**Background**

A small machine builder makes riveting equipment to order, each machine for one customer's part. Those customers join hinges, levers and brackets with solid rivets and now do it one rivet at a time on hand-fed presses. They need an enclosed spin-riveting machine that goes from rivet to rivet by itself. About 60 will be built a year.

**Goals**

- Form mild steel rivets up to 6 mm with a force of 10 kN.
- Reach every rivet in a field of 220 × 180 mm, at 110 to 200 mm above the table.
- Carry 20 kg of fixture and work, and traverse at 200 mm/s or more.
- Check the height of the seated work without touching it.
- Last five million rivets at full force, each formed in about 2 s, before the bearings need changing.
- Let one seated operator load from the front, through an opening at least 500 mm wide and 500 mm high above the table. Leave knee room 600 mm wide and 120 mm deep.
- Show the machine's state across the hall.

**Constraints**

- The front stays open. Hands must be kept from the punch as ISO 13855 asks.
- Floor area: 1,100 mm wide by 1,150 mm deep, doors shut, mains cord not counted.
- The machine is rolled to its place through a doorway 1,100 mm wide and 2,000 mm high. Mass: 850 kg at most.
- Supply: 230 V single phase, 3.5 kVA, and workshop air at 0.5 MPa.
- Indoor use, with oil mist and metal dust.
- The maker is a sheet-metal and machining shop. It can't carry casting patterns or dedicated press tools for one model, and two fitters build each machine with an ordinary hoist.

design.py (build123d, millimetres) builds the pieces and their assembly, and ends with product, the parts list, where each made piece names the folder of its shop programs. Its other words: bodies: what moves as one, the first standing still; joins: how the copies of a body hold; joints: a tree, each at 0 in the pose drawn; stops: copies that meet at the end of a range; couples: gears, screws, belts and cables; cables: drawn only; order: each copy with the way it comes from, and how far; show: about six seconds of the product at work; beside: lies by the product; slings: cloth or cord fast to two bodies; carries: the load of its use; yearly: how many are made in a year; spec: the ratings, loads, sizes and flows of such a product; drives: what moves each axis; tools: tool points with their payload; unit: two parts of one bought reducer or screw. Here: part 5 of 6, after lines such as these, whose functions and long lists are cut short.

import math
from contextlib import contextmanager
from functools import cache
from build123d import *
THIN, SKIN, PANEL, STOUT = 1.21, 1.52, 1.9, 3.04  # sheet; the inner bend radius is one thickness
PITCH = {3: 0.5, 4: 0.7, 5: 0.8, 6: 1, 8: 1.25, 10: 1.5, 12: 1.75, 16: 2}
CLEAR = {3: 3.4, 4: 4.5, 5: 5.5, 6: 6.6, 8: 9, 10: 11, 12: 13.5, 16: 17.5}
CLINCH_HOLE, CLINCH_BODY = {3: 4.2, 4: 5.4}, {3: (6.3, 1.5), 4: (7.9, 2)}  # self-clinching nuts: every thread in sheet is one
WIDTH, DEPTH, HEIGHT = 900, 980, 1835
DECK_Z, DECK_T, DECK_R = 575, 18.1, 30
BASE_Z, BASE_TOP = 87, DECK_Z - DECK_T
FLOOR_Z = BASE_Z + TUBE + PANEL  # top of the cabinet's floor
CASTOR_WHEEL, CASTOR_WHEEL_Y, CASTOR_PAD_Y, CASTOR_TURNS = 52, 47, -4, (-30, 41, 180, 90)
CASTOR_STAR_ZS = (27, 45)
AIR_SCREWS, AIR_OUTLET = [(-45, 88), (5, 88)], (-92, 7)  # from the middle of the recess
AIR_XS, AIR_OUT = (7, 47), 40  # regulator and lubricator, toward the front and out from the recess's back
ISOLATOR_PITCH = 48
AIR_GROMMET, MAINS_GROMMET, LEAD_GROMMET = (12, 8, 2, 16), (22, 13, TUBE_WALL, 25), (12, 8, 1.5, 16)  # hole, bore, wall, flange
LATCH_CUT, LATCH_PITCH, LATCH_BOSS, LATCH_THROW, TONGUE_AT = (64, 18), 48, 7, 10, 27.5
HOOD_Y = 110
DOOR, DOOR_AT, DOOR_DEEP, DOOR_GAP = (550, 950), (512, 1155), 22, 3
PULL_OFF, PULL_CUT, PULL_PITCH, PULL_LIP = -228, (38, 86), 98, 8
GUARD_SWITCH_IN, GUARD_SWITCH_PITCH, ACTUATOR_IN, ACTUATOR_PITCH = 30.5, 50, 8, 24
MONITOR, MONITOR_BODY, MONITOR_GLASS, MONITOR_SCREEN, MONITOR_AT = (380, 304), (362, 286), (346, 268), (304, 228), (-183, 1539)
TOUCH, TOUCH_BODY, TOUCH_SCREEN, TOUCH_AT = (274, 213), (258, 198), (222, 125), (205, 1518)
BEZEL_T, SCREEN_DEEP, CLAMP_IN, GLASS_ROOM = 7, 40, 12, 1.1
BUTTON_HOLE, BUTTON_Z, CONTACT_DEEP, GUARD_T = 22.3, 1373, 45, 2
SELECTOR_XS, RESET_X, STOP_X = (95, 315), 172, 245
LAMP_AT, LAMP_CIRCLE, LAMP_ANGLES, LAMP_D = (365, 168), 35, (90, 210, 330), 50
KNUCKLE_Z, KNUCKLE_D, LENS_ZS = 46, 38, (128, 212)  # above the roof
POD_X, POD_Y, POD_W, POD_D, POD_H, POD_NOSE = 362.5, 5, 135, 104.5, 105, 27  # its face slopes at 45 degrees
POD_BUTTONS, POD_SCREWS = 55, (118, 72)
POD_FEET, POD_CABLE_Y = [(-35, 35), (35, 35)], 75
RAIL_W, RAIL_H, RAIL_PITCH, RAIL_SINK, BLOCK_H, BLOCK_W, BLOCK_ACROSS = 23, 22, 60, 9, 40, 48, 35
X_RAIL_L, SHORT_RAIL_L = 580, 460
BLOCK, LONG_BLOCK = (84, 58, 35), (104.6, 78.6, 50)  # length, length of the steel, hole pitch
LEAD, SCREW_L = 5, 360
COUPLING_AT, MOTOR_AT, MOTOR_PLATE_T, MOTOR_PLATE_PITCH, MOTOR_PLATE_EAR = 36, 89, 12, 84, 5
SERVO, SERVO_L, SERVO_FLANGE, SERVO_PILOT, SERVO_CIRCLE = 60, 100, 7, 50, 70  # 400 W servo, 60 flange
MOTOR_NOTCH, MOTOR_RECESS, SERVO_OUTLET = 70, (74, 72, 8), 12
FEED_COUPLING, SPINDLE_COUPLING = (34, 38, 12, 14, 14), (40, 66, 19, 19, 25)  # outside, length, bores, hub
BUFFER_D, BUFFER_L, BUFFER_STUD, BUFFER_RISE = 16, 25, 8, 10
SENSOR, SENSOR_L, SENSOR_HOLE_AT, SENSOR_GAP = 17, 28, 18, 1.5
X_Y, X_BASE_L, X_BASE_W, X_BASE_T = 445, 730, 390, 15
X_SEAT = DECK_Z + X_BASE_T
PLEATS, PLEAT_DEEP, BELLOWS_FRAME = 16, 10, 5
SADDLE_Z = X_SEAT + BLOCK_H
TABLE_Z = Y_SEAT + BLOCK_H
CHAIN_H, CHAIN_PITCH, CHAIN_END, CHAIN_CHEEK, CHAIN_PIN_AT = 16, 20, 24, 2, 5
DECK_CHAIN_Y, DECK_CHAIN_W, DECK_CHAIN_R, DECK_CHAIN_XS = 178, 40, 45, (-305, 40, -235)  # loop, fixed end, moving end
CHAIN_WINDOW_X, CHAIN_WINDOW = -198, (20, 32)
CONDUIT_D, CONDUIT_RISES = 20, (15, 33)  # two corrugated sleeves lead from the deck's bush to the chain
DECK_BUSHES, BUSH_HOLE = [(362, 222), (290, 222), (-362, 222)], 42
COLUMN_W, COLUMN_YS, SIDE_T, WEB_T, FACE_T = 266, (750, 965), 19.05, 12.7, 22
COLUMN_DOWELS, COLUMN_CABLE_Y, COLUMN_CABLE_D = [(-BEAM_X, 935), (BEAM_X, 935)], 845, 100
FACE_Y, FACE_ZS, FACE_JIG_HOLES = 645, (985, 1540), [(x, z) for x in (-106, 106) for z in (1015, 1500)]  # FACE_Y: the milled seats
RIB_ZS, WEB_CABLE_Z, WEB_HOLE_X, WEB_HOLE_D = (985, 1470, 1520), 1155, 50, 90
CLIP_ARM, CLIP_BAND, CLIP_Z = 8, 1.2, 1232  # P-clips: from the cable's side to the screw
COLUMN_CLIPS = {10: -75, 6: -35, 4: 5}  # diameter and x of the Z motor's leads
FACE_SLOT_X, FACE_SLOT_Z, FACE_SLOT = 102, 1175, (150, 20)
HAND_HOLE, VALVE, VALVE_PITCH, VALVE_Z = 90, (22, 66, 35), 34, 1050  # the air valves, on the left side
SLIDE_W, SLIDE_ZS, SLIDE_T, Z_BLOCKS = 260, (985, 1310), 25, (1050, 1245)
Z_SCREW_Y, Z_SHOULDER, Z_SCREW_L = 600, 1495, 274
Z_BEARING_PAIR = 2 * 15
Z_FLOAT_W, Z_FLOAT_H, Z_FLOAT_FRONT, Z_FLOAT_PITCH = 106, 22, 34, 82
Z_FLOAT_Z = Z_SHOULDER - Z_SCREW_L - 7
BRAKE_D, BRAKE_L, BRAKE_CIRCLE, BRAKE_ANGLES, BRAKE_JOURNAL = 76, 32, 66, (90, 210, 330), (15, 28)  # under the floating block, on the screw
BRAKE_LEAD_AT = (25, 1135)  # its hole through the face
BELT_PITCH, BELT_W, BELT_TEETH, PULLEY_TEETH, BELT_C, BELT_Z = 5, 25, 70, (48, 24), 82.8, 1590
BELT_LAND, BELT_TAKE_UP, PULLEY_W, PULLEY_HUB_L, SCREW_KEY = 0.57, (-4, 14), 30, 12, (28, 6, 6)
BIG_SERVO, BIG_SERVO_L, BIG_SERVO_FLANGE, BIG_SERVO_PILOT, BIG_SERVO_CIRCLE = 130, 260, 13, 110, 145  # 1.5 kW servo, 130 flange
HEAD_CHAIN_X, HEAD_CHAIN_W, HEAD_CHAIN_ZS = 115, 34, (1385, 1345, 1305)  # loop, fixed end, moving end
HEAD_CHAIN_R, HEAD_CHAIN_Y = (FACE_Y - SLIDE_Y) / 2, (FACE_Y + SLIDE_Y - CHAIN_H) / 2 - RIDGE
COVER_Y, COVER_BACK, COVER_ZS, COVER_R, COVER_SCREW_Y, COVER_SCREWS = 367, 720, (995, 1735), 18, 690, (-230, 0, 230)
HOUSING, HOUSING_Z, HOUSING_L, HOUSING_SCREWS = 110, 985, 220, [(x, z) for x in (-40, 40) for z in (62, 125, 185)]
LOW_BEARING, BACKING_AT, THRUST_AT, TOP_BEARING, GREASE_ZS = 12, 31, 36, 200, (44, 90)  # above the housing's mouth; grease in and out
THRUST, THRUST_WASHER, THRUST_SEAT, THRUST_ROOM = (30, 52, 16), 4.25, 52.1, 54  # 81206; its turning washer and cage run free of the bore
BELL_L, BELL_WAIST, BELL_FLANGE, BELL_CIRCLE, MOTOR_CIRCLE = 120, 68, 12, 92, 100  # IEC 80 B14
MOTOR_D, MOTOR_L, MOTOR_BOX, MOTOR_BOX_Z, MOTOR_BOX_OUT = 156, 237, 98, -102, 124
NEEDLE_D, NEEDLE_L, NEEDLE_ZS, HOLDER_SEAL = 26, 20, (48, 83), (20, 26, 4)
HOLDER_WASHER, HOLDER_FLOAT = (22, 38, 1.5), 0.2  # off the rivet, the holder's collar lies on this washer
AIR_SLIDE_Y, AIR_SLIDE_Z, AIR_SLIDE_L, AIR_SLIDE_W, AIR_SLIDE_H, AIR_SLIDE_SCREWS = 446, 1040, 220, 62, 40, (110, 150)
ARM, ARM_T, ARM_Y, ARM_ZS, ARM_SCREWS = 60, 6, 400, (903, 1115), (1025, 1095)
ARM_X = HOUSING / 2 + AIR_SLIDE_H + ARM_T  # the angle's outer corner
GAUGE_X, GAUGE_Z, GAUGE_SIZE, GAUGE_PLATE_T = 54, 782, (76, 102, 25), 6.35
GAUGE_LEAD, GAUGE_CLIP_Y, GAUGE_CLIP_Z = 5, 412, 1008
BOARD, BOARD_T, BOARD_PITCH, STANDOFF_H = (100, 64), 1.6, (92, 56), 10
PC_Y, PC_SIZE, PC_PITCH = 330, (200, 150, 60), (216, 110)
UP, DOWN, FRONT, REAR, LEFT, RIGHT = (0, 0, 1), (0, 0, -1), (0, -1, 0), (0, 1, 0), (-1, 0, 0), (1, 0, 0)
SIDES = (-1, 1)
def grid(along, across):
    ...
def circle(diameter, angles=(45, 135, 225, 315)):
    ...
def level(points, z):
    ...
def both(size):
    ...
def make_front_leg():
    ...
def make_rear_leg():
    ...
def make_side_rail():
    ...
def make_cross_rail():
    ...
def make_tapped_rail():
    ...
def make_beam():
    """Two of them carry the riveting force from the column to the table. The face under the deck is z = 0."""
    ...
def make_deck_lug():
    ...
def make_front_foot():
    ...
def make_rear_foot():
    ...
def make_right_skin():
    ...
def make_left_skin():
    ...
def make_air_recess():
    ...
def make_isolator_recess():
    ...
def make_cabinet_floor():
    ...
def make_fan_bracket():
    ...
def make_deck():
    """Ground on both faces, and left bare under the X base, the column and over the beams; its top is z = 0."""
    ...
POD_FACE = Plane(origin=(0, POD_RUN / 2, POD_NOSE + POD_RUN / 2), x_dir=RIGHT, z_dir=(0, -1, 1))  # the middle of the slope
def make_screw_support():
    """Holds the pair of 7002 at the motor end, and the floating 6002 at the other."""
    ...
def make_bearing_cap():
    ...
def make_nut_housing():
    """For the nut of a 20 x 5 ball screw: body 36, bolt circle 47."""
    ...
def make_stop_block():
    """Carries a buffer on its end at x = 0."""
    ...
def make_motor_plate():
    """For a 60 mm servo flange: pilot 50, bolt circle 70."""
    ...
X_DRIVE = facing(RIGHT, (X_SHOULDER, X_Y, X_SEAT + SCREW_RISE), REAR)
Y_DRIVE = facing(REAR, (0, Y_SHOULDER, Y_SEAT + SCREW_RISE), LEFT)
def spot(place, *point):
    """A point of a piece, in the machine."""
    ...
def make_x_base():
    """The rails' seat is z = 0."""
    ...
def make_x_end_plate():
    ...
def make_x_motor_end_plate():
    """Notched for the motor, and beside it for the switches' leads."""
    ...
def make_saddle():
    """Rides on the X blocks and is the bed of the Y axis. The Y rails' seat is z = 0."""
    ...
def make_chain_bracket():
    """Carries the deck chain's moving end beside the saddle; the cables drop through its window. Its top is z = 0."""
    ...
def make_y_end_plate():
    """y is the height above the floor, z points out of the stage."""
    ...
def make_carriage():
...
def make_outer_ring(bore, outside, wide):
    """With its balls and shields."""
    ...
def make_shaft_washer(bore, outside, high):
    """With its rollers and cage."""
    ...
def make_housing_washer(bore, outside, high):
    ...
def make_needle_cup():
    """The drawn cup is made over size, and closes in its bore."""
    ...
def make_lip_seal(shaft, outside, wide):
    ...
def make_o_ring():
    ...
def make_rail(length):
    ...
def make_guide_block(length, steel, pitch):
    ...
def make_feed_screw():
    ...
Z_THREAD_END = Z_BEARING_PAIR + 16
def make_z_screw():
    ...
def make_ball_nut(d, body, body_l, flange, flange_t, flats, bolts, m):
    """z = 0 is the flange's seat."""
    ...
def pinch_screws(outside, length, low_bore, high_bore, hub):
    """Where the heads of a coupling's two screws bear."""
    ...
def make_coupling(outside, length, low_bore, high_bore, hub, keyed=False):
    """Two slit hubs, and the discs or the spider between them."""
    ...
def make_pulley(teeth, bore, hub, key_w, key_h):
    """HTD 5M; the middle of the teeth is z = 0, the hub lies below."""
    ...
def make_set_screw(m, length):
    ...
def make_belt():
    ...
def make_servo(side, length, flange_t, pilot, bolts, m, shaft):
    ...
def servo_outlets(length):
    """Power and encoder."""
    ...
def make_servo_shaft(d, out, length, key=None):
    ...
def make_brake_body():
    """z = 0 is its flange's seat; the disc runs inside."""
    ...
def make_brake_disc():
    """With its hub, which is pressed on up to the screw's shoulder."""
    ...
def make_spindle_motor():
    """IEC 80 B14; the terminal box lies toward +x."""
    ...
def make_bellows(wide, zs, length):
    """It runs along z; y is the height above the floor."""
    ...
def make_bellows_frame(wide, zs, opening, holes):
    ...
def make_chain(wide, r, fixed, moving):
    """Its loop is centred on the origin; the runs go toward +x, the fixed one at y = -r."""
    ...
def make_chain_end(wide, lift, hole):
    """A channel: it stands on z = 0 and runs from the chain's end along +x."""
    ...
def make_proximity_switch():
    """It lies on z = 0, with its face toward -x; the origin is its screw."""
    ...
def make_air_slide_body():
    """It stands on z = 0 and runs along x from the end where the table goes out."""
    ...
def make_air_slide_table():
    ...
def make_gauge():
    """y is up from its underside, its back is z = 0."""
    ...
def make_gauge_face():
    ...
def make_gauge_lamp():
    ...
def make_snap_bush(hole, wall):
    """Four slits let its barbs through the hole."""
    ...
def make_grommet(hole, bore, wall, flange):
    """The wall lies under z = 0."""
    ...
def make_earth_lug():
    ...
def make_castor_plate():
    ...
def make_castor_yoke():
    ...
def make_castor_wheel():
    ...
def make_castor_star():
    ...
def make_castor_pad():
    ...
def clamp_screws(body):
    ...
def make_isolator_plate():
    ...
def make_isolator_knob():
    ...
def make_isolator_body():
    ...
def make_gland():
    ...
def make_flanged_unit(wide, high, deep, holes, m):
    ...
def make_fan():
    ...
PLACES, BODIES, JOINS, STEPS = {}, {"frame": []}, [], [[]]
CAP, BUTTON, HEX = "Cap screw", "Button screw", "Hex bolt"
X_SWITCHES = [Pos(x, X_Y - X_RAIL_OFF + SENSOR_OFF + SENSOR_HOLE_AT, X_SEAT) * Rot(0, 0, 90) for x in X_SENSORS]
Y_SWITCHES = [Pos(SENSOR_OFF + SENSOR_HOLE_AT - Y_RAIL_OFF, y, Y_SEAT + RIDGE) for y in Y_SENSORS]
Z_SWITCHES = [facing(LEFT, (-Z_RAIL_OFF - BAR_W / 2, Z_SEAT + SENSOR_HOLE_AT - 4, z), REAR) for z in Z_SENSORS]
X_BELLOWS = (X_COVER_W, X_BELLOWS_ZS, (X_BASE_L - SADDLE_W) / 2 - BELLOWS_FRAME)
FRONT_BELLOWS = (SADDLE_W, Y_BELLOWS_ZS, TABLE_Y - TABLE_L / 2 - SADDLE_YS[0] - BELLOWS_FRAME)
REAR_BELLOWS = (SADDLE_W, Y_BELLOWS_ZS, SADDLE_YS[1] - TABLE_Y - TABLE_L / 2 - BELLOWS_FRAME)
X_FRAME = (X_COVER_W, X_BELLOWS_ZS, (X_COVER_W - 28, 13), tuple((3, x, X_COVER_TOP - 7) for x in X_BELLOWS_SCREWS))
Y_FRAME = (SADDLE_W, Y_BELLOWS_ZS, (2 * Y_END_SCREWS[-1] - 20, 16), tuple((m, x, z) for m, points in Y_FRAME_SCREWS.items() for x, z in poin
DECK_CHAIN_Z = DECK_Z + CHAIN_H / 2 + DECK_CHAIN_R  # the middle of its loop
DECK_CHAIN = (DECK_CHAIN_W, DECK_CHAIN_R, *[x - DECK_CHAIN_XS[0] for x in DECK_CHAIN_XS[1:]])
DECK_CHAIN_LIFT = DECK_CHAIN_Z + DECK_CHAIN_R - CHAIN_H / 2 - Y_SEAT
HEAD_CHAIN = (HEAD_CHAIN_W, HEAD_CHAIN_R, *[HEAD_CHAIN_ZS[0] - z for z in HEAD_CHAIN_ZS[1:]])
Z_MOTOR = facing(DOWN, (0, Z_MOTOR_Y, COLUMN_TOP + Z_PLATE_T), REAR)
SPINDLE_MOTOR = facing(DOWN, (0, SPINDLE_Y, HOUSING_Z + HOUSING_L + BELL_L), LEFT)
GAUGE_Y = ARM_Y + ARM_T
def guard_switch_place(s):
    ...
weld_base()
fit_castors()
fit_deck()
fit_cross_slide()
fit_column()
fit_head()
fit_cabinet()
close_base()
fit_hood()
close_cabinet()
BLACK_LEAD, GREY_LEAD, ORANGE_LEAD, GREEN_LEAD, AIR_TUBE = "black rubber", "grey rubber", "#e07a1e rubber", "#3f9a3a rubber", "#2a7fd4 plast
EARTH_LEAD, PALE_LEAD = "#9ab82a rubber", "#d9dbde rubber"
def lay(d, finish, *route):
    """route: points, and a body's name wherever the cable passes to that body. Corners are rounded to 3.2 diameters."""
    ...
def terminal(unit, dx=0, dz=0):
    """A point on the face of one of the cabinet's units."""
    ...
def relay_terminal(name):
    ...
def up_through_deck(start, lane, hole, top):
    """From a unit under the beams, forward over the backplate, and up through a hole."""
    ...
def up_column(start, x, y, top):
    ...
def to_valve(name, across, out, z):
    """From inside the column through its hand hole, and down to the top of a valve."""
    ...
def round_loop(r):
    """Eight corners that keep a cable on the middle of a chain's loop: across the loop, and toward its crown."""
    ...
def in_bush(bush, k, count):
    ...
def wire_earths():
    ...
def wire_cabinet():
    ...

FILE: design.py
def wire_cross_slide():
    motor = X_DRIVE * Pos(0, 0, MOTOR_AT) * Rot(0, 180, 0)
    for k, (d, finish) in enumerate(((6, ORANGE_LEAD), (5, GREEN_LEAD))):
        end = spot(motor, SERVO / 2 + SERVO_OUTLET, 0, servo_outlets(SERVO_L)[k])
        hole = in_bush(1, -k, 10)
        lay(d, finish, *up_through_deck(terminal("X drive", 8, 30 * k - 30), 850 + 8 * k, hole, end[2] + 12), (end[0], hole[1], end[2] + 12), (end[0], X_Y - 110, end[2]), end)
    for k, place in enumerate(X_SWITCHES):
        end, hole, y, z = spot(place, SENSOR_L - SENSOR_HOLE_AT, 0, SENSOR / 2), in_bush(1, 1 + k, 10), X_Y - 60 - 4 * k, X_SEAT + SENSOR / 2
        x = X_BASE_L / 2 + 40 - 5 * k
        lay(3, GREY_LEAD, *up_through_deck(terminal("PLC", 6 * k - 45, 16), 866 + 4 * k, hole, z), (x, hole[1], z), (x, y, z), (end[0], y, z), end)
    motor = Y_DRIVE * Pos(0, 0, MOTOR_AT) * Rot(180, 0, 0)
    leads = [(5.5, ORANGE_LEAD, terminal("Y drive", 8, -30), -64, spot(motor, SERVO / 2 + SERVO_OUTLET, 0, servo_outlets(SERVO_L)[0])),
             (5, GREEN_LEAD, terminal("Y drive", 8, 0), -71, spot(motor, SERVO / 2 + SERVO_OUTLET, 0, servo_outlets(SERVO_L)[1]))]
    leads += [(3, PALE_LEAD, terminal("PLC", 6 * k - 27, 16), -85.5 + 3.5 * k, spot(place, -9 + 3.5 * k, -5, SENSOR)) for k, place in enumerate(Y_SWITCHES)]
    low, high, under, run = DECK_CHAIN_Z - DECK_CHAIN_R, DECK_CHAIN_Z + DECK_CHAIN_R, SADDLE_Z - 20, TABLE_Z - 9
    loop = [(DECK_CHAIN_XS[0] - out, DECK_CHAIN_Z - z) for z, out in round_loop(DECK_CHAIN_R)]

    def along_deck(y, rise, z):
        return (255, y, DECK_Z + rise), (190, y, DECK_Z + rise), (110, y, z)

    for y, rise in zip(both(CONDUIT_D + 0.5), CONDUIT_RISES):
        *way, (_, y, z) = along_deck(DECK_CHAIN_Y + y, rise, DECK_Z + CONDUIT_D / 2 + 0.2)
        lay(CONDUIT_D, "black plastic", *way, (110, y, z), (DECK_CHAIN_XS[1] + CHAIN_END, y, z))
    for k, (d, finish, start, x, end) in enumerate(leads):
        hole, y, rise = in_bush(1, 4 + k, 10), DECK_CHAIN_Y + (-12.5, -6.5, 5, 9, 13)[k], CONDUIT_RISES[k > 1]
        last = [(x, end[1] - 45, run), (x, end[1], end[2])] if d > 3 else [(x, end[1], run)]
        lay(d, finish, *up_through_deck(start, 880 + 6 * k, hole, DECK_Z + rise + 8), *along_deck(y, rise, low), *[(u, y, z) for u, z in loop[:4]], "saddle", *[(u, y, z) for u, z in loop[4:]],
            (CHAIN_WINDOW_X, y, high), (CHAIN_WINDOW_X, y, under), (x, y, under), (x, y, run), *last, end)


def wire_head():
    power, encoder = servo_outlets(BIG_SERVO_L)
    for k, (d, finish, start, outlet) in enumerate(((10, ORANGE_LEAD, terminal("Z drive", 16, -30), (0, power)), (6, GREEN_LEAD, terminal("Z drive", 16, 0), (0, encoder)),
                                                    (4, GREY_LEAD, terminal("Safety relay", 16, 20), (10, power)))):  # the last is the brake's
        end, clip = spot(Z_MOTOR, BIG_SERVO / 2 + SERVO_OUTLET, *outlet), (COLUMN_CLIPS[d], WEB_BACK - CLIP_BAND - d / 2)
        lay(d, finish, *up_column(start, 13 * k - 24, COLUMN_CABLE_Y + 24, CLIP_Z - 350), (*clip, CLIP_Z - 120), (*clip, CLIP_Z + 80), (end[0], COLUMN_CABLE_Y, end[2]), end)
    x, z = BRAKE_LEAD_AT
    lay(4, GREY_LEAD, *up_column(terminal("Brake varistor", 0, -10), x, COLUMN_CABLE_Y - 10, z), (x, Z_SCREW_Y + 12, z), (x, Z_SCREW_Y + 12, Z_FLOAT_Z - Z_FLOAT_H / 2 - BRAKE_L))  # the screw's brake
    for k, place in enumerate(Z_SWITCHES):
        end, y, z = spot(place, -9, 0, SENSOR), COLUMN_CABLE_Y + 5 * k, FACE_ZS[1] + 15 + 4 * k
        x = end[0] - 11
        lay(3, GREY_LEAD, *up_column(terminal("PLC", 6 * k - 9, 16), -30, y, FACE_ZS[1] - 100), (-95, y, z), (-95, FACE_Y - 5, z), (x, end[1] + 10 - 4 * k, z), (x, end[1], end[2]), end)
    box = spot(SPINDLE_MOTOR, MOTOR_BOX_OUT - 24, -20, MOTOR_BOX_Z + MOTOR_BOX / 2)
    gauge = (GAUGE_X + GAUGE_SIZE[0] / 2, GAUGE_Y - GAUGE_SIZE[2] / 2, GAUGE_Z + 70)
    clip = (ARM_X + CLIP_BAND + GAUGE_LEAD / 2, GAUGE_CLIP_Y)
    port = (HOUSING / 2 + 14, AIR_SLIDE_Y + AIR_SLIDE_W / 2)
    front, back, under = HEAD_CHAIN_Y - HEAD_CHAIN_R - 0.5, HEAD_CHAIN_Y + HEAD_CHAIN_R - 0.5, HEAD_CHAIN_ZS[2] - 53
    arc = [(HEAD_CHAIN_Y - 0.5 + y, HEAD_CHAIN_ZS[0] + rise) for y, rise in round_loop(HEAD_CHAIN_R)]

    def to_port(z):
        return lambda x: [(x, front, AIR_SLIDE_Z + z), (port[0], front - 8, AIR_SLIDE_Z + z), (*port, AIR_SLIDE_Z + z)]

    leads = [(8, ORANGE_LEAD, terminal("Inverter", 14, -30), lambda x: [(x, front, under), (x, COVER_Y + 25, under), (box[0], COVER_Y + 25, under), (*box[:2], box[2] - 60), box]),
             (GAUGE_LEAD, BLACK_LEAD, terminal("PLC", 12, 16), lambda x: [(x, front, SLIDE_ZS[0] + 230), (x, clip[1] + 30, SLIDE_ZS[0] + 210), "gauge", (*clip, GAUGE_CLIP_Z + 60), (*clip, GAUGE_CLIP_Z - 30), (x, *gauge[1:]), gauge]),
             (4, AIR_TUBE, None, to_port(AIR_SLIDE_L - 20)), (4, AIR_TUBE, None, to_port(20)), (3, GREY_LEAD, terminal("PLC", 20, 16), to_port(AIR_SLIDE_L / 2))]
    for k, (d, finish, start, last) in enumerate(leads):
        x, z, riser = HEAD_CHAIN_X + (-9.6, -2.9, 1.8, 6, 9.8)[k], WEB_CABLE_Z + 22 - 11 * k, (14 + 5 * k, COLUMN_CABLE_Y - 20 + 7 * k)
        below = up_column(start, *riser, z) if start else (*to_valve("Air valve", 12 * k - 30, 25, z)[::-1], (*riser, z))
        lay(d, finish, *below, (62, COLUMN_YS[0] + 5, z), (FACE_SLOT_X + 2, FACE_BACK + 25, z), (FACE_SLOT_X + 2, back, z), (x, back, z + 110),
            *[(x, *p) for p in arc[:4]], "head", *[(x, *p) for p in arc[4:]], *last(x))


def wire_hood():
    behind = HOOD_Y + SKIN + CONTACT_DEEP
    video = (20, PC_Y, FLOOR_Z + PC_SIZE[2])
    leads = [(7, None, (MONITOR_AT[0], HOOD_Y + SCREEN_DEEP, MONITOR_AT[1] - 80)), (6, terminal("PLC", 38, 16), (TOUCH_AT[0], HOOD_Y + SCREEN_DEEP - SKIN, TOUCH_AT[1] - 50)),
             (4, terminal("Safety relay", -5, 4), (STOP_X + 5, behind, BUTTON_Z)), (4, terminal("Safety relay", 5, 4), (RESET_X + 5, behind, BUTTON_Z)),
             *[(4, terminal("PLC", 6 * k - 45, -16), (x + 5, behind, BUTTON_Z)) for k, x in enumerate(SELECTOR_XS)], (4, relay_terminal("lamp"), (*LAMP_AT, HEIGHT + KNUCKLE_Z - 17))]
    for k, (d, start, end) in enumerate(leads):
        hole, x, y = in_bush(0, k, 8), WIDTH / 2 - 80, HOOD_Y + 110 - 7 * k
        below = up_through_deck(start, 820 + 5 * k, hole, DECK_Z + 40) if start else (video, (*video[:2], BASE_TOP - 200), (*hole, BASE_TOP - 150), (*hole, DECK_Z + 40))
        last = [(x, y, end[2]), (end[0], y, end[2])] if end[2] < HEIGHT else [(x, y, HEIGHT - 150), (*LAMP_AT, HEIGHT - 50)]
        lay(d, BLACK_LEAD, *below, (x, y, DECK_Z + 140), *last, end)
    x, y, end = 80 - WIDTH / 2, HOOD_Y + 85, (MONITOR_AT[0] - 40, HOOD_Y + SCREEN_DEEP, MONITOR_AT[1] - 80)
    lay(4, BLACK_LEAD, *up_through_deck(terminal("Terminal row", 22, -6), 852, in_bush(2, 0, 3), DECK_Z + 120), (x, y, DECK_Z + 200), (x, y, end[2]), (end[0], y, end[2]), end)  # the monitor's 24 V
    for s in SIDES:
        end = spot(guard_switch_place(s), 0, 0, 22)
        hole = in_bush(0, 7, 8) if s > 0 else in_bush(2, 2, 3)
        x, low = end[0], DOOR_AT[1] - GUARD_SWITCH_PITCH / 2 - 7
        lay(4, GREY_LEAD, *up_through_deck(terminal("Safety relay", 5 * s, -4), 858, hole, DECK_Z + 30), (x, end[1] - 11, DECK_Z + 95), (x, end[1] - 11, low))
        for k in SIDES:
            block_back = Pos(s * POD_X, POD_Y, DECK_Z) * POD_FACE.location * Pos(k * POD_BUTTONS / 2 - 5 * k, -10, -SKIN - CONTACT_DEEP)
            hole = (s * POD_X + 2 * k, POD_Y + POD_CABLE_Y)
            start = terminal("PLC", 12 * s, -16) if k == s else terminal("Safety relay", 16 * s, 0)  # pause, or start
            lay(3, GREY_LEAD, *up_through_deck(start, 840 + 5 * k, hole, DECK_Z + 7), spot(block_back, 0, 0, -9), spot(block_back, 0, 0, 0))


wire_cabinet()
wire_earths()
wire_cross_slide()
wire_head()
wire_hood()


# ======================================================================== The product
WHITE, YELLOW, BLACK, BLACKENED = "#eef1f4 paint", "#f7b500 paint", "#17181b paint", "blackened steel"
MILD, SHEET, C45, ALUMINIUM = "mild steel S235", "steel DC01", "steel C45", "aluminium 6061-T6"
MADE = {
    (MILD, WHITE): ["Front leg", "Rear leg", "Side rail", "Cross rail", "Tapped rail", "Deck lug", "Front foot", "Rear foot", "Hatch jamb", "Hatch head", "Hood foot", "Front post", "Lintel", "Door sill", "Door jamb"],
    (SHEET, WHITE): ["Right skin", "Left skin", "Air recess", "Isolator recess", "Cabinet floor", "Fan bracket", "Leg cover", "Front skin", "Louvred door", "Base rear panel", "Hood shell", "Roof", "Rear wall",
                     "Hood rear panel", "Touch plate", "Pod lid", "Pod body", "Door stay"],
    (SHEET, BLACK): ["Chain bracket"],
    (SHEET, YELLOW): ["Side door", "Head cover", "Roof trim", "Hand screen"],
    (MILD, "#39434f paint"): ["Deck"],
    (MILD, BLACK): ["Column foot", "Column side", "Column front", "Column back", "Column rib", "Face plate"],
    (MILD, BLACKENED): ["Beam", "Stop block", "Bearing cap", "Z bearing cap", "Z motor plate"],
    (C45, BLACKENED): ["X base", "Saddle", "Carriage", "Fixture plate", "Screw support", "Nut housing", "Rail bar", "Z support", "Z floating block", "Z nut housing", "Z slide", "Spindle housing"],
    ("alloy steel 42CrMo4", BLACKENED): ["Spindle shaft", "Orbital head", "Needle cartridge"],
    ("bearing steel 100Cr6", "ground steel"): ["Punch holder"],
    ("tool steel O1", "ground steel"): ["Punch"],
    (ALUMINIUM, "aluminium"): ["Motor plate", "Motor bell", "Skirt", "Gauge arm", "Gauge plate", "Gauge bar"],
    (ALUMINIUM, "#e6e9ee paint"): ["Y end plate"],
    (ALUMINIUM, "black anodised aluminium"): ["X end plate", "X motor end plate"],
    ("galvanised steel DX51D", "zinc steel"): ["Backplate", "Backplate cleat"],
    ("stainless steel 304", "stainless steel"): ["Data plate"],
    ("acrylic", "#1646c8 plastic"): ["Name plate"],
    ("PC", "#8a2c0a translucent plastic"): ["Pane"],
    ("FR4", "green plastic"): ["Relay board"],
}
PIECES = {name: {"folder": name.lower().replace(" ", "_"), "material": material, "finish": finish} for (material, finish), names in MADE.items() for name in names}


def thread(male, d, pitch, start, end):
    return {"male": male, "d": d, "pitch": pitch, "from": [round(v, 3) for v in start], "to": [round(v, 3) for v in end]}


def tapped(m, points, way, depth):
    return [thread(False, m, PITCH[m], p, Vector(p) - Vector(way) * depth) for p in points]


def on_axis(male, d, pitch, z0, z1):
    return [thread(male, d, pitch, (0, 0, z0), (0, 0, z1))]


def buy(name, *parts):
    """One thing as it is sold; each part is (piece, material, finish, grams) and its threads, if it has any."""
    for piece, material, finish, grams, *threads in parts:
        PIECES[piece] = {"bought": name, "material": material, "finish": finish, "grams": grams, **({"threads": threads[0]} if threads else {})}


PIECES["Spindle shaft"]["threads"] = on_axis(False, NOSE_THREAD, 1.5, NOSE_PILOT_L + 1, NOSE_THREAD_END + 3) + on_axis(True, 30, 1.5, JOURNAL_END, THREAD_END)
PIECES["Orbital head"]["threads"] = on_axis(True, NOSE_THREAD, 1.5, ORBIT_TOP + NOSE_PILOT_L + 3, ORBIT_TOP + NOSE_THREAD_END)
# Cap screws are class 12.9, and those of M10 are tightened to 80 N m. All screws of the slides and the head take a medium thread-locker.
for kind, standard in ((CAP, "ISO4762"), (BUTTON, "ISO7380"), (HEX, "ISO4017"), ("Set screw", "ISO4026")):
    PIECES.update({name: {"bought": name.replace(kind, standard)} for name in PLACES if name.startswith(kind)})
PIECES.update({"Dowel": {"bought": "ISO2338 10x30"}, "Nyloc nut": {"bought": "ISO7040 M6"}, "Washer M8": {"bought": "ISO7089 M8"}, "Clinch stud": {"bought": "STUD M4x12"}, "O-ring": {"bought": "ORING 7.5x1.5"}})
PIECES.update({f"Clinch nut M{m}": {"bought": f"CLINCH M{m}"} for m in CLINCH_HOLE})

STEEL, GROUND, ZINC = ("steel", "steel"), ("bearing steel", "ground steel"), ("steel", "zinc steel")
RUBBER, NYLON, GREY, PALE = ("rubber", "black rubber"), ("PA6", "black plastic"), ("PC-ABS", "grey plastic"), ("PC", "#f1f2f4 plastic")
buy("weld stud M4 x 12, ISO 13918 PT, steel 4.8, copper plated", ("Weld stud", MILD, "copper plated steel", 1, on_axis(True, 4, 0.7, 2, 12)))
buy("serrated flange nut M4, class 8, zinc plated", ("Flange nut", *ZINC, 1.5, on_axis(False, 4, 0.7, 0, 4.6)))
buy("shoulder screw 8 x 10, M6, ISO 7379, 12.9", ("Pivot screw", "steel", BLACKENED, 12, on_axis(True, 6, 1, 0, -11)))
buy("nylon spacer 8.3 x 16 x 3", ("Pivot washer", "PA6", "white plastic", 0.5))
buy("nylon spacer 8.3 x 16 x 2", ("Thin pivot washer", "PA6", "white plastic", 0.35))
buy("male-female hexagon standoff M3 x 10 + 6, brass", ("Standoff", "brass", "brass", 2, on_axis(True, 3, 0.5, 0, -6) + on_axis(False, 3, 0.5, STANDOFF_H, STANDOFF_H - 7)))
buy("polyurethane stop sleeve 16 x 6 x 20, 90 Shore A", ("Bumper", "TPU", "#c9a23a plastic", 4))
buy("polyurethane buffer 16 x 25 on a steel stud M6 x 8, 90 Shore A", ("Buffer", "TPU", "#c9a23a plastic", 9, on_axis(True, 6, 1, 0, -BUFFER_STUD)))
for d in (*COLUMN_CLIPS, GAUGE_LEAD):
    buy(f"nylon P-clip {d} mm, 10 wide, M4, black", (f"P-clip {d}", *NYLON, 0.7))
buy("feather key 6 x 6 x 28, round ends, DIN 6885", ("Screw key", *STEEL, 7.5))
buy("feather key 6 x 6 x 22, round ends, DIN 6885", ("Spindle key", *STEEL, 6))
for m, pitch, high, grams in ((15, 1, 8, 18), (25, 1.5, 14, 80), (30, 1.5, 7, 43)):
    buy(f"bearing locknut M{m} x {pitch}, self-locking", (f"Locknut M{m}", "steel", BLACKENED, grams, on_axis(False, m, pitch, 0, high)))
buy("circlip for a 15 mm shaft, DIN 471", ("Circlip 15", "spring steel", BLACKENED, 0.7))
buy("circlip for a 25 mm shaft, DIN 471", ("Circlip 25", "spring steel", BLACKENED, 1.9))
buy("ground spacer ring 30 x 40 x 3", ("Spacer ring", *GROUND, 13))
buy("ground spacer ring 30 x 50 x 5, hardened", ("Backing ring", *GROUND, 49))

buy("thrust washer 22 x 38 x 1.5, steel-backed PTFE", ("Holder washer", "steel", "bronze", 8))
buy("grease nipple M6, DIN 71412 A, straight", ("Grease nipple", *ZINC, 3.1, on_axis(True, 6, 1, 0, -NIPPLE_STUB)))
buy("grease nipple M6, DIN 71412 C, 90 degrees", ("Elbow nipple", *ZINC, 8.3, on_axis(True, 6, 1, 0, -NIPPLE_STUB)))
for piece, name, grams in (("7002", "angular contact ball bearing 7002 A, 15 x 32 x 9, sealed", 30), ("6002", "BEARING 6002", 30), ("6205", "ball bearing 6205-2RS, 25 x 52 x 15", 128),
                           ("6206", "ball bearing 6206-2RS C3, 30 x 62 x 16", 200), ("Z thrust", "screw-support ball bearing 25TAC62, 25 x 62 x 15, 60 degrees, sealed", 250)):
    buy(name, (f"{piece} inner ring", *GROUND, round(0.3 * grams)), (f"{piece} outer ring", *GROUND, round(0.7 * grams)))
buy("cylindrical roller thrust bearing 81206, 30 x 52 x 16, 64 kN", ("81206 shaft washer", *GROUND, 78), ("81206 housing washer", *GROUND, 42))
buy("needle roller bearing HK2020, 15.1 kN", ("Needle cup", *GROUND, 13), ("Needles", *GROUND, 11))
buy("lip seal 40 x 62 x 7, NBR", ("Spindle seal", *RUBBER, 22))
buy("lip seal 20 x 26 x 4, NBR", ("Holder seal", *RUBBER, 1.8))
for axis, length, sizes, kind, grams in (("X", X_RAIL_L, BLOCK, "standard, 580 long, 26.5 kN", 510), ("Y", SHORT_RAIL_L, BLOCK, "standard, 460 long, 26.5 kN", 510), ("Z", SHORT_RAIL_L, LONG_BLOCK, "long, 460 long, 32.7 kN", 690)):
    buy(f"profile rail and carriage 25, {kind}", (f"{axis} rail", *GROUND, round(3.21 * length)), (f"{axis} block", *GROUND, grams, tapped(6, level(grid(sizes[2], BLOCK_ACROSS), BLOCK_H), UP, 8)))
buy("ball screw and nut 20 x 5, thread 360 long, C5, 15.2 kN", ("Feed screw", *GROUND, 930, on_axis(True, 15, 1, 18, 32)), ("Feed nut", *GROUND, 338))
buy("ball screw and nut 32 x 5, thread 274 long, C5, 18.8 kN", ("Z screw", *GROUND, 2050, on_axis(True, 25, 1.5, Z_BEARING_PAIR, Z_THREAD_END)), ("Z nut", *GROUND, 650))
buy("clamping disc coupling 34 x 38, bores 12 and 14, 6 N m", ("Feed coupling", "aluminium", "aluminium", 70, tapped(4, [(x, 0.6, z) for x, _, z in pinch_screws(*FEED_COUPLING)], FRONT, 9)))
buy("clamping jaw coupling 40 x 66, bores 19 with keyway, 17 N m", ("Spindle coupling", "aluminium", "aluminium", 150, tapped(4, [(x, 0.6, z) for x, _, z in pinch_screws(*SPINDLE_COUPLING)], FRONT, 9)))
for piece, teeth, bore, hub, grams in (("Screw pulley", 48, 20, 50, 1100), ("Motor pulley", 24, 22, 42, 230)):
    z = -(PULLEY_W + PULLEY_HUB_L) / 2
    buy(f"timing pulley HTD 5M, {teeth} teeth, 25 mm belt, bore {bore}, keyway", (piece, "steel", BLACKENED, grams, tapped(6, [(0, hub / 2, z)], REAR, (hub - bore) / 2)))
buy("timing belt round-tooth 5 mm, 25 wide, endless, 350 long, 70 teeth", ("Belt", *RUBBER, 30))
buy("AC servo motor 60 flange, 230 V 400 W, 1.27 N m, 3000 rpm, absolute encoder", ("Feed servo", "aluminium", BLACK, 1100), ("Feed servo shaft", *STEEL, 115))
buy("AC servo motor 130 flange, 230 V 1500 W, 7.2 N m, 2000 rpm, absolute encoder, brake 24 V", ("Z servo", "aluminium", BLACK, 8500), ("Z servo shaft", *STEEL, 700))
buy("spring-applied brake 2 N m, 24 V 20 W, 76 x 32, with flange, hub bored 15", ("Brake body", "steel", BLACKENED, 700), ("Brake disc", "aluminium", "aluminium", 60))
buy("three-phase motor, frame 80 B14, 230 V 550 W, 1400 rpm", ("Spindle motor", "aluminium", "grey paint", 9000, tapped(6, level(circle(MOTOR_CIRCLE), 0), UP, 14)), ("Spindle motor shaft", *STEEL, 450))
buy("pleated way cover 400 wide, coated fabric, with end frame", ("X bellows", "fabric", "black fabric", 220), ("X bellows frame", "aluminium", BLACK, 90, [t for m, x, z in X_FRAME[3] for t in tapped(m, [(x, z, 0)], UP, BELLOWS_FRAME)]))
buy("pleated way cover 350 wide, coated fabric, with end frame", ("Front bellows", "fabric", "black fabric", 200), ("Rear bellows", "fabric", "black fabric", 200),
    ("Y bellows frame", "aluminium", BLACK, 130, [t for m, x, z in Y_FRAME[3] for t in tapped(m, [(x, z, 0)], UP, BELLOWS_FRAME)]))
buy("cable chain 11 x 34, R45, with end brackets, brass inserts and strain relief", ("Deck chain", *NYLON, 220), ("Deck chain foot", *NYLON, 8),
    ("Deck chain head", *NYLON, 10, tapped(4, [(CHAIN_END / 2, y, 0) for y in both(DECK_CHAIN_W - 18)], DOWN, 2 + DECK_CHAIN_LIFT)))
buy("cable chain 11 x 28, R60, with end brackets and strain relief", ("Head chain", *NYLON, 110), ("Head chain end", *NYLON, 7))
for piece in ("X bellows", "Front bellows", "Rear bellows", "Deck chain", "Head chain", "Belt"):
    PIECES[piece]["flexible"] = True
buy("inductive proximity switch 17 x 17, 24 V, PNP, 4 mm", ("Proximity switch", "PBT", "#e0781e plastic", 20))
buy("air cylinder with slide table, twin bore 16, stroke 125, with end lock at the top, stops, flow controls and reed switches", ("Air slide body", "aluminium", "aluminium", 1050),
    ("Air slide table", "aluminium", "aluminium", 480, tapped(5, [(z - AIR_SLIDE_Z, 0, AIR_SLIDE_H) for z in ARM_SCREWS], UP, 6.9)))
buy("laser displacement sensor 24 V 2 W, 50 +-10 mm, class 2", ("Gauge", "aluminium", "#2a2c30 paint", 280), ("Gauge face", "PC", "#f2e000 plastic", 3), ("Gauge lamp", "PC", "#d9dbde plastic", 0.5))
buy("rubber grommet for a 12 mm hole, 12 x 8, 2 mm panel", ("Air grommet", *RUBBER, 1))
buy("rubber grommet for a 12 mm hole, 12 x 8, 1.5 mm panel", ("Lead grommet", *RUBBER, 1))
buy("grommet 13 x 22 for a 4 mm wall, NBR", ("Mains grommet", *RUBBER, 3))
for piece in ("Air grommet", "Lead grommet", "Mains grommet"):
    PIECES[piece]["flexible"] = True  # folded through its hole
buy("ring lug M4 for a 4 mm2 earth wire, tinned copper", ("Earth lug", "copper", "tinned copper", 2))
buy("toothed lock washer M4, DIN 6798 A", ("Toothed washer", "spring steel", "zinc steel", 0.15))
buy("snap bush 42 for an 18 mm wall, nylon", ("Deck bush", *NYLON, 6))
buy("snap bush 90 for a 13 mm wall, nylon", ("Column bush", *NYLON, 9))
buy("levelling castor, 250 kg, plate 73", ("Castor plate", *ZINC, 220), ("Castor yoke", "aluminium", "#e4e7ea paint", 300, tapped(12, [(0, CASTOR_PAD_Y, CASTOR_STAR_ZS[0])], UP, CASTOR_STAR_ZS[0] - 7)),
    ("Castor wheel", *NYLON, 50), ("Castor star", "PA6", "#d8261c plastic", 35), ("Castor pad", "steel", "black rubber", 110, on_axis(True, 12, 1.75, 7, CASTOR_STAR_ZS[0])))
buy("15 inch panel monitor 24 V 20 W", ("Monitor", "aluminium", "#e3e7ec paint", 3200, tapped(4, level(clamp_screws(MONITOR_BODY), -SCREEN_DEEP), DOWN, 10)), ("Monitor screen", "glass", "#6c7a89 plastic", 250),
    ("Monitor glass", "glass", "#262d36 plastic", 85))
buy("10 inch touch panel 24 V 10 W", ("Touch panel", "ABS", "#4b5b70 plastic", 900, tapped(4, level(clamp_screws(TOUCH_BODY), -SCREEN_DEEP), DOWN, 10)), ("Touch panel screen", "glass", "#7f8996 plastic", 100))
buy("panel mounting clamp for displays", ("Panel clamp", *ZINC, 18))
buy("control unit 22 mm, with contact blocks 10 A", ("Button barrel", "zinc", "chrome", 25, on_axis(True, 22, 1.5, 0, -18)), ("Contact block", *GREY, 33, on_axis(False, 22, 1.5, 0, -12)),
    ("Start button", "PC", "#19b5a0 plastic", 2.5), ("Pause button", "PC", "#4a4d55 plastic", 2.5), ("Reset button", "PC", "#e8452c plastic", 2.5), ("Selector knob", *NYLON, 6), ("Stop head", "PA6", "#e8452c plastic", 14))
buy("guard collar 22 mm for an emergency stop", ("Stop guard", "PC", "#f5b400 plastic", 22))
buy("folding signal lamp 24 V 3 W, three colours, with friction hinge", ("Lamp foot", *PALE, 70), ("Lamp body", *PALE, 80), ("Lamp lens", "PC", "#d9dbde plastic", 60))
buy("flush door pull 46 x 112, with an 8 mm finger lip, zinc", ("Door pull", "zinc", "chrome", 95, tapped(3, [(0, y, 0) for y in both(PULL_PITCH)], UP, 4)))
buy("coded safety switch 24 V with magnetic latch 30 N", ("Guard switch", "PBT", "#c8281e plastic", 60), ("Guard actuator", "PBT", "#c8281e plastic", 25, tapped(3, [(SKIN - DOOR[0] / 2, y, SKIN + ACTUATOR_IN) for y in both(ACTUATOR_PITCH)], LEFT, 8)))
buy("flush cabinet latch with key lock, sprung", ("Latch plate", "zinc", "#5d6b75 paint", 75, tapped(3, [(x, 0, LATCH_BOSS) for x in both(LATCH_PITCH)], UP, LATCH_BOSS)),
    ("Latch body", "zinc", "#5d6b75 paint", 90), ("Latch tongue", *ZINC, 20))
buy("main switch 32 A, 2-pole, lockable, with an unswitched earth terminal, plate 64 x 64", ("Isolator plate", "ABS", "#f2c400 plastic", 20), ("Isolator knob", "PA6", "#e0281e plastic", 25),
    ("Isolator body", *NYLON, 170, tapped(4, level(grid(ISOLATOR_PITCH, ISOLATOR_PITCH), -PANEL), UP, 12)))
buy("nylon gland M20 x 1.5 for cables of 7 to 13 mm", ("Gland", *NYLON, 12, on_axis(True, 20, 1.5, 0, -9)))
buy("mains plug IEC 60309, 230 V 32 A, 2P + E", ("Mains plug", "PA6", "#1f4fa8 plastic", 190))
buy("air filter-regulator and lubricator G1/4, 0 to 10 bar, with gauge and bracket",
    ("Air unit", "aluminium", "#202226 paint", 480, [thread(False, 27, 1.5, (x, AIR_OUTLET[1] - 18, AIR_OUT), (x, AIR_OUTLET[1] - 10, AIR_OUT)) for x in AIR_XS]),
    ("Air bowl", "PC", "clear", 30, on_axis(True, 27, 1.5, 0, -8)))
buy("servo drive 230 V 400 W, 2.8 A, 8.4 A peak, with STO and 24 V logic supply", ("X drive", *GREY, 900), ("Y drive", *GREY, 900))
buy("servo drive 230 V 1500 W, 8.3 A, 25 A peak, with STO and 24 V logic supply", ("Z drive", *GREY, 2000))
buy("frequency inverter 230 V 750 W, 4 A, with STO, brake chopper and 24 V logic supply", ("Inverter", *GREY, 1100))
buy("braking resistor 150 ohm 60 W, aluminium housed, with thermal fuse", ("Brake resistor", "aluminium", "aluminium", 120))
buy("mains filter 230 V 20 A", ("Mains filter", *ZINC, 450))
buy("solenoid valve 5/2, 24 V 2 W, with silencers and fittings for 6 and 4 mm tube", ("Air valve", "aluminium", "aluminium", 110))
buy("solenoid dump valve 3/2, normally closed, 24 V 2 W, with silencer and fittings for 6 mm tube", ("Dump valve", "aluminium", "aluminium", 110))
buy("fanless box computer 24 V 30 W", ("Computer", "aluminium", BLACK, 1700))
buy("mounting rail EN 60715, 35 x 7.5, 330 long", ("DIN rail", *ZINC, 105))
for piece, name, grams in (("Breaker", "circuit breaker 230 V 20 A, 2-pole", 240), ("Contactor", "contactor 25 A, coil 24 V", 480), ("Safety relay", "safety relay 24 V, two channels, with two-hand inputs, manual reset, and two groups of outputs with delays", 330),
                           ("Control breaker", "circuit breaker 230 V 6 A, 1-pole and neutral", 120), ("Z breaker", "circuit breaker 230 V 16 A, 1-pole and neutral", 120),
                           ("Branch breaker", "circuit breaker 230 V 10 A, 1-pole and neutral", 120),
                           ("Power supply", "power supply 230 V to 24 V 10 A", 1000), ("Fuse block", "fuse terminals, four ways, 24 V 2 A and 4 A", 70),
                           ("Brake varistor", "two-tier terminal with a varistor between its tiers, 24 V DC", 20),
                           ("Terminal row", "terminal block, 15 ways with earth, two tiers, 32 A", 220), ("PLC", "PLC 24 V, 24 inputs, 16 outputs, EtherCAT", 650)):
    buy(f"{name}, clips on a 35 mm rail", (piece, *GREY, grams))
buy("axial fan 92 x 92 x 25, 24 V 3 W, 87 m3/h", ("Fan", "PBT", "black plastic", 85))


def slide(name, on, moves, at, axis, travel, **more):
    return {"name": name, "type": "slide", "on": on, "moves": moves, "at": list(at), "axis": list(axis), "range": list(travel), **more}


def hinge(name, on, at, axis, **more):
    return {"name": name, "type": "hinge", "on": on, "moves": name, "at": list(at), "axis": list(axis), **more}


RIVETING_FORCE = 10000  # N, for a 6 mm rivet of mild steel
FEED_RATED, FEED_PEAK = [round(torque * 1000 * math.tau * 0.9 / LEAD) for torque in (1.27, 3.8)]
Z_RATED = round(7.2 * 1000 * PULLEY_TEETH[0] / PULLEY_TEETH[1] * math.tau * 0.88 / LEAD)  # the drive's torque limit is set to it: belt and ball screw bear no more

if __name__ == "__main__":
    assembly = Compound(children=[
        *[place * make_front_leg() for place in PLACES["Front leg"]],  # Front leg
        *[place * make_side_rail() for place in PLACES["Side rail"]],  # Side rail
        *[place * make_rear_leg() for place in PLACES["Rear leg"]],  # Rear leg
        *[place * make_front_foot() for place in PLACES["Front foot"]],  # Front foot
        *[place * make_rear_foot() for place in PLACES["Rear foot"]],  # Rear foot
        *[place * make_tapped_rail() for place in PLACES["Tapped rail"]],  # Tapped rail
        *[place * make_cross_rail() for place in PLACES["Cross rail"]],  # Cross rail
        *[place * make_cabinet_floor() for place in PLACES["Cabinet floor"]],  # Cabinet floor
        *[place * make_clinch_nut(4) for place in PLACES["Clinch nut M4"]],  # Clinch nut M4
        *[place * make_deck_lug() for place in PLACES["Deck lug"]],  # Deck lug
        *[place * make_fan_bracket() for place in PLACES["Fan bracket"]],  # Fan bracket
        *[place * make_weld_stud() for place in PLACES["Weld stud"]],  # Weld stud
        *[place * make_earth_lug() for place in PLACES["Earth lug"]],  # Earth lug
        *[place * make_flange_nut() for place in PLACES["Flange nut"]],  # Flange nut
        *[place * make_right_skin() for place in PLACES["Right skin"]],  # Right skin
        *[place * make_left_skin() for place in PLACES["Left skin"]],  # Left skin
        *[place * make_air_recess() for place in PLACES["Air recess"]],  # Air recess
        *[place * make_isolator_recess() for place in PLACES["Isolator recess"]],  # Isolator recess
        *[place * make_castor_plate() for place in PLACES["Castor plate"]],  # Castor plate
        *[place * make_castor_yoke() for place in PLACES["Castor yoke"]],  # Castor yoke
        *[place * make_castor_wheel() for place in PLACES["Castor wheel"]],  # Castor wheel
        *[place * make_castor_star() for place in PLACES["Castor star"]],  # Castor star
        *[place * make_castor_pad() for place in PLACES["Castor pad"]],  # Castor pad
        *[place * make_hex_bolt(6, 10) for place in PLACES["Hex bolt M6x10"]],  # Hex bolt M6x10
        *[place * make_deck() for place in PLACES["Deck"]],  # Deck
        *[place * make_beam() for place in PLACES["Beam"]],  # Beam
        *[place * make_cap_screw(12, 120) for place in PLACES["Cap screw M12x120"]],  # Cap screw M12x120
        *[place * make_cap_screw(12, 25) for place in PLACES["Cap screw M12x25"]],  # Cap screw M12x25
        *[place * make_snap_bush(BUSH_HOLE, DECK_T) for place in PLACES["Deck bush"]],  # Deck bush
        *[place * make_dowel() for place in PLACES["Dowel"]],  # Dowel
        *[place * make_x_base() for place in PLACES["X base"]],  # X base
        *[place * make_cap_screw(8, 20) for place in PLACES["Cap screw M8x20"]],  # Cap screw M8x20
        *[place * make_rail(X_RAIL_L) for place in PLACES["X rail"]],  # X rail
        *[place * make_cap_screw(6, 25) for place in PLACES["Cap screw M6x25"]],  # Cap screw M6x25
        *[place * make_guide_block(*BLOCK) for place in PLACES["X block"]],  # X block
        *[place * make_feed_screw() for place in PLACES["Feed screw"]],  # Feed screw
        *[place * make_ball_nut(20, 36, 41, 58, 10, 44, 47, 6) for place in PLACES["Feed nut"]],  # Feed nut
        *[place * make_nut_housing() for place in PLACES["Nut housing"]],  # Nut housing
        *[place * make_cap_screw(6, 20) for place in PLACES["Cap screw M6x20"]],  # Cap screw M6x20
        *[place * make_screw_support() for place in PLACES["Screw support"]],  # Screw support
        *[place * make_inner_ring(15, 32, 9) for place in PLACES["7002 inner ring"]],  # 7002 inner ring
        *[place * make_outer_ring(15, 32, 9) for place in PLACES["7002 outer ring"]],  # 7002 outer ring
        *[place * make_locknut(15, 25, 20, 8) for place in PLACES["Locknut M15"]],  # Locknut M15
        *[place * make_bearing_cap() for place in PLACES["Bearing cap"]],  # Bearing cap
        *[place * make_cap_screw(4, 12) for place in PLACES["Cap screw M4x12"]],  # Cap screw M4x12
        *[place * make_inner_ring(15, 32, 9) for place in PLACES["6002 inner ring"]],  # 6002 inner ring
        *[place * make_outer_ring(15, 32, 9) for place in PLACES["6002 outer ring"]],  # 6002 outer ring
        *[place * make_circlip(14.3, 19.5, 1) for place in PLACES["Circlip 15"]],  # Circlip 15
        *[place * make_cap_screw(6, 35) for place in PLACES["Cap screw M6x35"]],  # Cap screw M6x35
        *[place * make_coupling(*FEED_COUPLING) for place in PLACES["Feed coupling"]],  # Feed coupling
        *[place * make_motor_plate() for place in PLACES["Motor plate"]],  # Motor plate
        *[place * make_servo(SERVO, SERVO_L, SERVO_FLANGE, SERVO_PILOT, SERVO_CIRCLE, 5, 14) for place in PLACES["Feed servo"]],  # Feed servo
        *[place * make_servo_shaft(14, 30, SERVO_L) for place in PLACES["Feed servo shaft"]],  # Feed servo shaft
        *[place * make_cap_screw(5, 16) for place in PLACES["Cap screw M5x16"]],  # Cap screw M5x16
        *[place * make_stop_block() for place in PLACES["Stop block"]],  # Stop block
        *[place * make_buffer() for place in PLACES["Buffer"]],  # Buffer
        *[place * make_proximity_switch() for place in PLACES["Proximity switch"]],  # Proximity switch
        *[place * make_cap_screw(4, 25) for place in PLACES["Cap screw M4x25"]],  # Cap screw M4x25
        *[place * make_chain_end(DECK_CHAIN_W, 0, CLEAR[4]) for place in PLACES["Deck chain foot"]],  # Deck chain foot
        *[place * make_chain_end(DECK_CHAIN_W, DECK_CHAIN_LIFT, 4) for place in PLACES["Deck chain head"]],  # Deck chain head
        *[place * make_chain(*DECK_CHAIN) for place in PLACES["Deck chain"]],  # Deck chain
        *[place * make_chain_bracket() for place in PLACES["Chain bracket"]],  # Chain bracket
        *[place * make_button_screw(4, 10) for place in PLACES["Button screw M4x10"]],  # Button screw M4x10
        *[place * make_saddle() for place in PLACES["Saddle"]],  # Saddle
        *[place * make_cap_screw(4, 30) for place in PLACES["Cap screw M4x30"]],  # Cap screw M4x30
        *[place * make_rail(SHORT_RAIL_L) for place in PLACES["Y rail"]],  # Y rail
        *[place * make_guide_block(*BLOCK) for place in PLACES["Y block"]],  # Y block
        *[place * make_carriage() for place in PLACES["Carriage"]],  # Carriage
        *[place * make_fixture_plate() for place in PLACES["Fixture plate"]],  # Fixture plate
        *[place * make_y_end_plate() for place in PLACES["Y end plate"]],  # Y end plate
        *[place * make_cap_screw(5, 12) for place in PLACES["Cap screw M5x12"]],  # Cap screw M5x12
        *[place * make_bellows_frame(*Y_FRAME) for place in PLACES["Y bellows frame"]],  # Y bellows frame
        *[place * make_bellows(*FRONT_BELLOWS) for place in PLACES["Front bellows"]],  # Front bellows
        *[place * make_cap_screw(5, 10) for place in PLACES["Cap screw M5x10"]],  # Cap screw M5x10
        *[place * make_button_screw(3, 14) for place in PLACES["Button screw M3x14"]],  # Button screw M3x14
        *[place * make_bellows(*REAR_BELLOWS) for place in PLACES["Rear bellows"]],  # Rear bellows
        *[place * make_x_end_plate() for place in PLACES["X end plate"]],  # X end plate
        *[place * make_cap_screw(5, 25) for place in PLACES["Cap screw M5x25"]],  # Cap screw M5x25
        *[place * make_bellows_frame(*X_FRAME) for place in PLACES["X bellows frame"]],  # X bellows frame
        *[place * make_bellows(*X_BELLOWS) for place in PLACES["X bellows"]],  # X bellows
        *[place * make_button_screw(3, 16) for place in PLACES["Button screw M3x16"]],  # Button screw M3x16
        *[place * make_x_motor_end_plate() for place in PLACES["X motor end plate"]],  # X motor end plate
        *[place * make_skirt() for place in PLACES["Skirt"]],  # Skirt
        *[place * make_button_screw(4, 8) for place in PLACES["Button screw M4x8"]],  # Button screw M4x8
        *[place * make_column_foot() for place in PLACES["Column foot"]],  # Column foot
        *[place * make_column_side() for place in PLACES["Column side"]],  # Column side
        *[place * make_column_front() for place in PLACES["Column front"]],  # Column front
        *[place * make_column_back() for place in PLACES["Column back"]],  # Column back
        *[place * make_column_rib() for place in PLACES["Column rib"]],  # Column rib
        *[place * make_face_plate() for place in PLACES["Face plate"]],  # Face plate
        *[place * make_snap_bush(WEB_HOLE_D, WEB_T) for place in PLACES["Column bush"]],  # Column bush
        *[place * make_cap_screw(16, 65) for place in PLACES["Cap screw M16x65"]],  # Cap screw M16x65
        *[place * make_cap_screw(12, 140) for place in PLACES["Cap screw M12x140"]],  # Cap screw M12x140
        *[place * make_p_clip(10) for place in PLACES["P-clip 10"]],  # P-clip 10
        *[place * make_p_clip(6) for place in PLACES["P-clip 6"]],  # P-clip 6
        *[place * make_p_clip(4) for place in PLACES["P-clip 4"]],  # P-clip 4
        *[place * make_flanged_unit(*VALVE, ((-VALVE_PITCH / 2, 0), (VALVE_PITCH / 2, 0)), 4) for place in PLACES["Air valve"]],  # Air valve
        *[place * make_flanged_unit(*VALVE, ((-VALVE_PITCH / 2, 0), (VALVE_PITCH / 2, 0)), 4) for place in PLACES["Dump valve"]],  # Dump valve
        *[place * make_rail_bar() for place in PLACES["Rail bar"]],  # Rail bar
        *[place * make_cap_screw(8, 45) for place in PLACES["Cap screw M8x45"]],  # Cap screw M8x45
        *[place * make_rail(SHORT_RAIL_L) for place in PLACES["Z rail"]],  # Z rail
        *[place * make_guide_block(*LONG_BLOCK) for place in PLACES["Z block"]],  # Z block
        *[place * make_z_screw() for place in PLACES["Z screw"]],  # Z screw
        *[place * make_ball_nut(32, 50, 40, 80, 12, 62, 65, 8) for place in PLACES["Z nut"]],  # Z nut
        *[place * make_z_nut_housing() for place in PLACES["Z nut housing"]],  # Z nut housing
        *[place * make_cap_screw(8, 25) for place in PLACES["Cap screw M8x25"]],  # Cap screw M8x25
        *[place * make_z_support() for place in PLACES["Z support"]],  # Z support
        *[place * make_inner_ring(25, 62, 15) for place in PLACES["Z thrust inner ring"]],  # Z thrust inner ring
        *[place * make_outer_ring(25, 62, 15) for place in PLACES["Z thrust outer ring"]],  # Z thrust outer ring
        *[place * make_locknut(25, 40, 36, 14) for place in PLACES["Locknut M25"]],  # Locknut M25
        *[place * make_z_bearing_cap() for place in PLACES["Z bearing cap"]],  # Z bearing cap
        *[place * make_inner_ring(25, 52, 15) for place in PLACES["6205 inner ring"]],  # 6205 inner ring
        *[place * make_outer_ring(25, 52, 15) for place in PLACES["6205 outer ring"]],  # 6205 outer ring
        *[place * make_circlip(23.9, 31, 1.2) for place in PLACES["Circlip 25"]],  # Circlip 25
        *[place * make_z_floating_block() for place in PLACES["Z floating block"]],  # Z floating block
        *[place * make_brake_body() for place in PLACES["Brake body"]],  # Brake body
        *[place * make_brake_disc() for place in PLACES["Brake disc"]],  # Brake disc
        *[place * make_cap_screw(4, 40) for place in PLACES["Cap screw M4x40"]],  # Cap screw M4x40
        *[place * make_key(*SCREW_KEY) for place in PLACES["Screw key"]],  # Screw key
        *[place * make_pulley(PULLEY_TEETH[0], 20, 50, 6, 2.8) for place in PLACES["Screw pulley"]],  # Screw pulley
        *[place * make_set_screw(6, 12) for place in PLACES["Set screw M6x12"]],  # Set screw M6x12
        *[place * make_cap_screw(10, 70) for place in PLACES["Cap screw M10x70"]],  # Cap screw M10x70
        *[place * make_cap_screw(8, 70) for place in PLACES["Cap screw M8x70"]],  # Cap screw M8x70
        *[place * make_z_motor_plate() for place in PLACES["Z motor plate"]],  # Z motor plate
        *[place * make_servo(BIG_SERVO, BIG_SERVO_L, BIG_SERVO_FLANGE, BIG_SERVO_PILOT, BIG_SERVO_CIRCLE, 8, 22) for place in PLACES["Z servo"]],  # Z servo
        *[place * make_servo_shaft(22, 55, BIG_SERVO_L, (36, 8, 7)) for place in PLACES["Z servo shaft"]],  # Z servo shaft
        *[place * make_pulley(PULLEY_TEETH[1], 22, 42, 8, 3.3) for place in PLACES["Motor pulley"]],  # Motor pulley
        *[place * make_set_screw(6, 8) for place in PLACES["Set screw M6x8"]],  # Set screw M6x8
        *[place * make_belt() for place in PLACES["Belt"]],  # Belt
        *[place * make_ring(8.4, 16, 1.6) for place in PLACES["Washer M8"]],  # Washer M8
        *[place * make_spindle_housing() for place in PLACES["Spindle housing"]],  # Spindle housing
        *[place * make_spindle_shaft() for place in PLACES["Spindle shaft"]],  # Spindle shaft
        *[place * make_inner_ring(30, 62, 16) for place in PLACES["6206 inner ring"]],  # 6206 inner ring
        *[place * make_outer_ring(30, 62, 16) for place in PLACES["6206 outer ring"]],  # 6206 outer ring
        *[place * make_ring(30, 40, BACKING_AT - LOW_BEARING - 16) for place in PLACES["Spacer ring"]],  # Spacer ring
        *[place * make_ring(30, 50, THRUST_AT - BACKING_AT) for place in PLACES["Backing ring"]],  # Backing ring
        *[place * make_shaft_washer(*THRUST) for place in PLACES["81206 shaft washer"]],  # 81206 shaft washer
        *[place * make_housing_washer(*THRUST) for place in PLACES["81206 housing washer"]],  # 81206 housing washer
        *[place * make_lip_seal(40, 62, 7) for place in PLACES["Spindle seal"]],  # Spindle seal
        *[place * make_locknut(30, 45, 38, 7) for place in PLACES["Locknut M30"]],  # Locknut M30
        *[place * make_grease_nipple(elbow=True) for place in PLACES["Elbow nipple"]],  # Elbow nipple
        *[place * make_cap_screw(10, 100) for place in PLACES["Cap screw M10x100"]],  # Cap screw M10x100
        *[place * make_z_slide() for place in PLACES["Z slide"]],  # Z slide
        *[place * make_cap_screw(10, 30) for place in PLACES["Cap screw M10x30"]],  # Cap screw M10x30
        *[place * make_key(*SPINDLE_KEY) for place in PLACES["Spindle key"]],  # Spindle key
        *[place * make_coupling(*SPINDLE_COUPLING, keyed=True) for place in PLACES["Spindle coupling"]],  # Spindle coupling
        *[place * make_motor_bell() for place in PLACES["Motor bell"]],  # Motor bell
        *[place * make_spindle_motor() for place in PLACES["Spindle motor"]],  # Spindle motor
        *[place * make_servo_shaft(19, 40, MOTOR_L, (24, 6, 6)) for place in PLACES["Spindle motor shaft"]],  # Spindle motor shaft
        *[place * make_hex_bolt(6, 20) for place in PLACES["Hex bolt M6x20"]],  # Hex bolt M6x20
        *[place * make_orbital_head() for place in PLACES["Orbital head"]],  # Orbital head
        *[place * make_needle_cartridge() for place in PLACES["Needle cartridge"]],  # Needle cartridge
        *[place * make_needle_cup() for place in PLACES["Needle cup"]],  # Needle cup
        *[place * make_ring(20, 24, NEEDLE_L - 2.1) for place in PLACES["Needles"]],  # Needles
        *[place * make_punch_holder() for place in PLACES["Punch holder"]],  # Punch holder
        *[place * make_lip_seal(*HOLDER_SEAL) for place in PLACES["Holder seal"]],  # Holder seal
        *[place * make_ring(*HOLDER_WASHER) for place in PLACES["Holder washer"]],  # Holder washer
        *[place * make_cap_screw(4, 16) for place in PLACES["Cap screw M4x16"]],  # Cap screw M4x16
        *[place * make_grease_nipple() for place in PLACES["Grease nipple"]],  # Grease nipple
        *[place * make_punch() for place in PLACES["Punch"]],  # Punch
        *[place * make_o_ring() for place in PLACES["O-ring"]],  # O-ring
        *[place * make_air_slide_body() for place in PLACES["Air slide body"]],  # Air slide body
        *[place * make_air_slide_table() for place in PLACES["Air slide table"]],  # Air slide table
        *[place * make_cap_screw(5, 30) for place in PLACES["Cap screw M5x30"]],  # Cap screw M5x30
        *[place * make_gauge_plate() for place in PLACES["Gauge plate"]],  # Gauge plate
        *[place * make_gauge() for place in PLACES["Gauge"]],  # Gauge
        *[place * make_gauge_face() for place in PLACES["Gauge face"]],  # Gauge face
        *[place * make_gauge_lamp() for place in PLACES["Gauge lamp"]],  # Gauge lamp
        *[place * make_gauge_bar() for place in PLACES["Gauge bar"]],  # Gauge bar
        *[place * make_gauge_arm() for place in PLACES["Gauge arm"]],  # Gauge arm
        *[place * make_p_clip(5) for place in PLACES["P-clip 5"]],  # P-clip 5
        *[place * make_chain_end(HEAD_CHAIN_W, 0, CLEAR[4]) for place in PLACES["Head chain end"]],  # Head chain end
        *[place * make_chain(*HEAD_CHAIN) for place in PLACES["Head chain"]],  # Head chain
        *[place * make_head_cover() for place in PLACES["Head cover"]],  # Head cover
        *[place * make_fan() for place in PLACES["Fan"]],  # Fan
        *[place * make_isolator_body() for place in PLACES["Isolator body"]],  # Isolator body
        *[place * make_isolator_plate() for place in PLACES["Isolator plate"]],  # Isolator plate
        *[place * make_button_screw(4, 16) for place in PLACES["Button screw M4x16"]],  # Button screw M4x16
        *[place * make_isolator_knob() for place in PLACES["Isolator knob"]],  # Isolator knob

        *[place * make_gland() for place in PLACES["Gland"]],  # Gland
        *[place * make_grommet(*MAINS_GROMMET) for place in PLACES["Mains grommet"]],  # Mains grommet
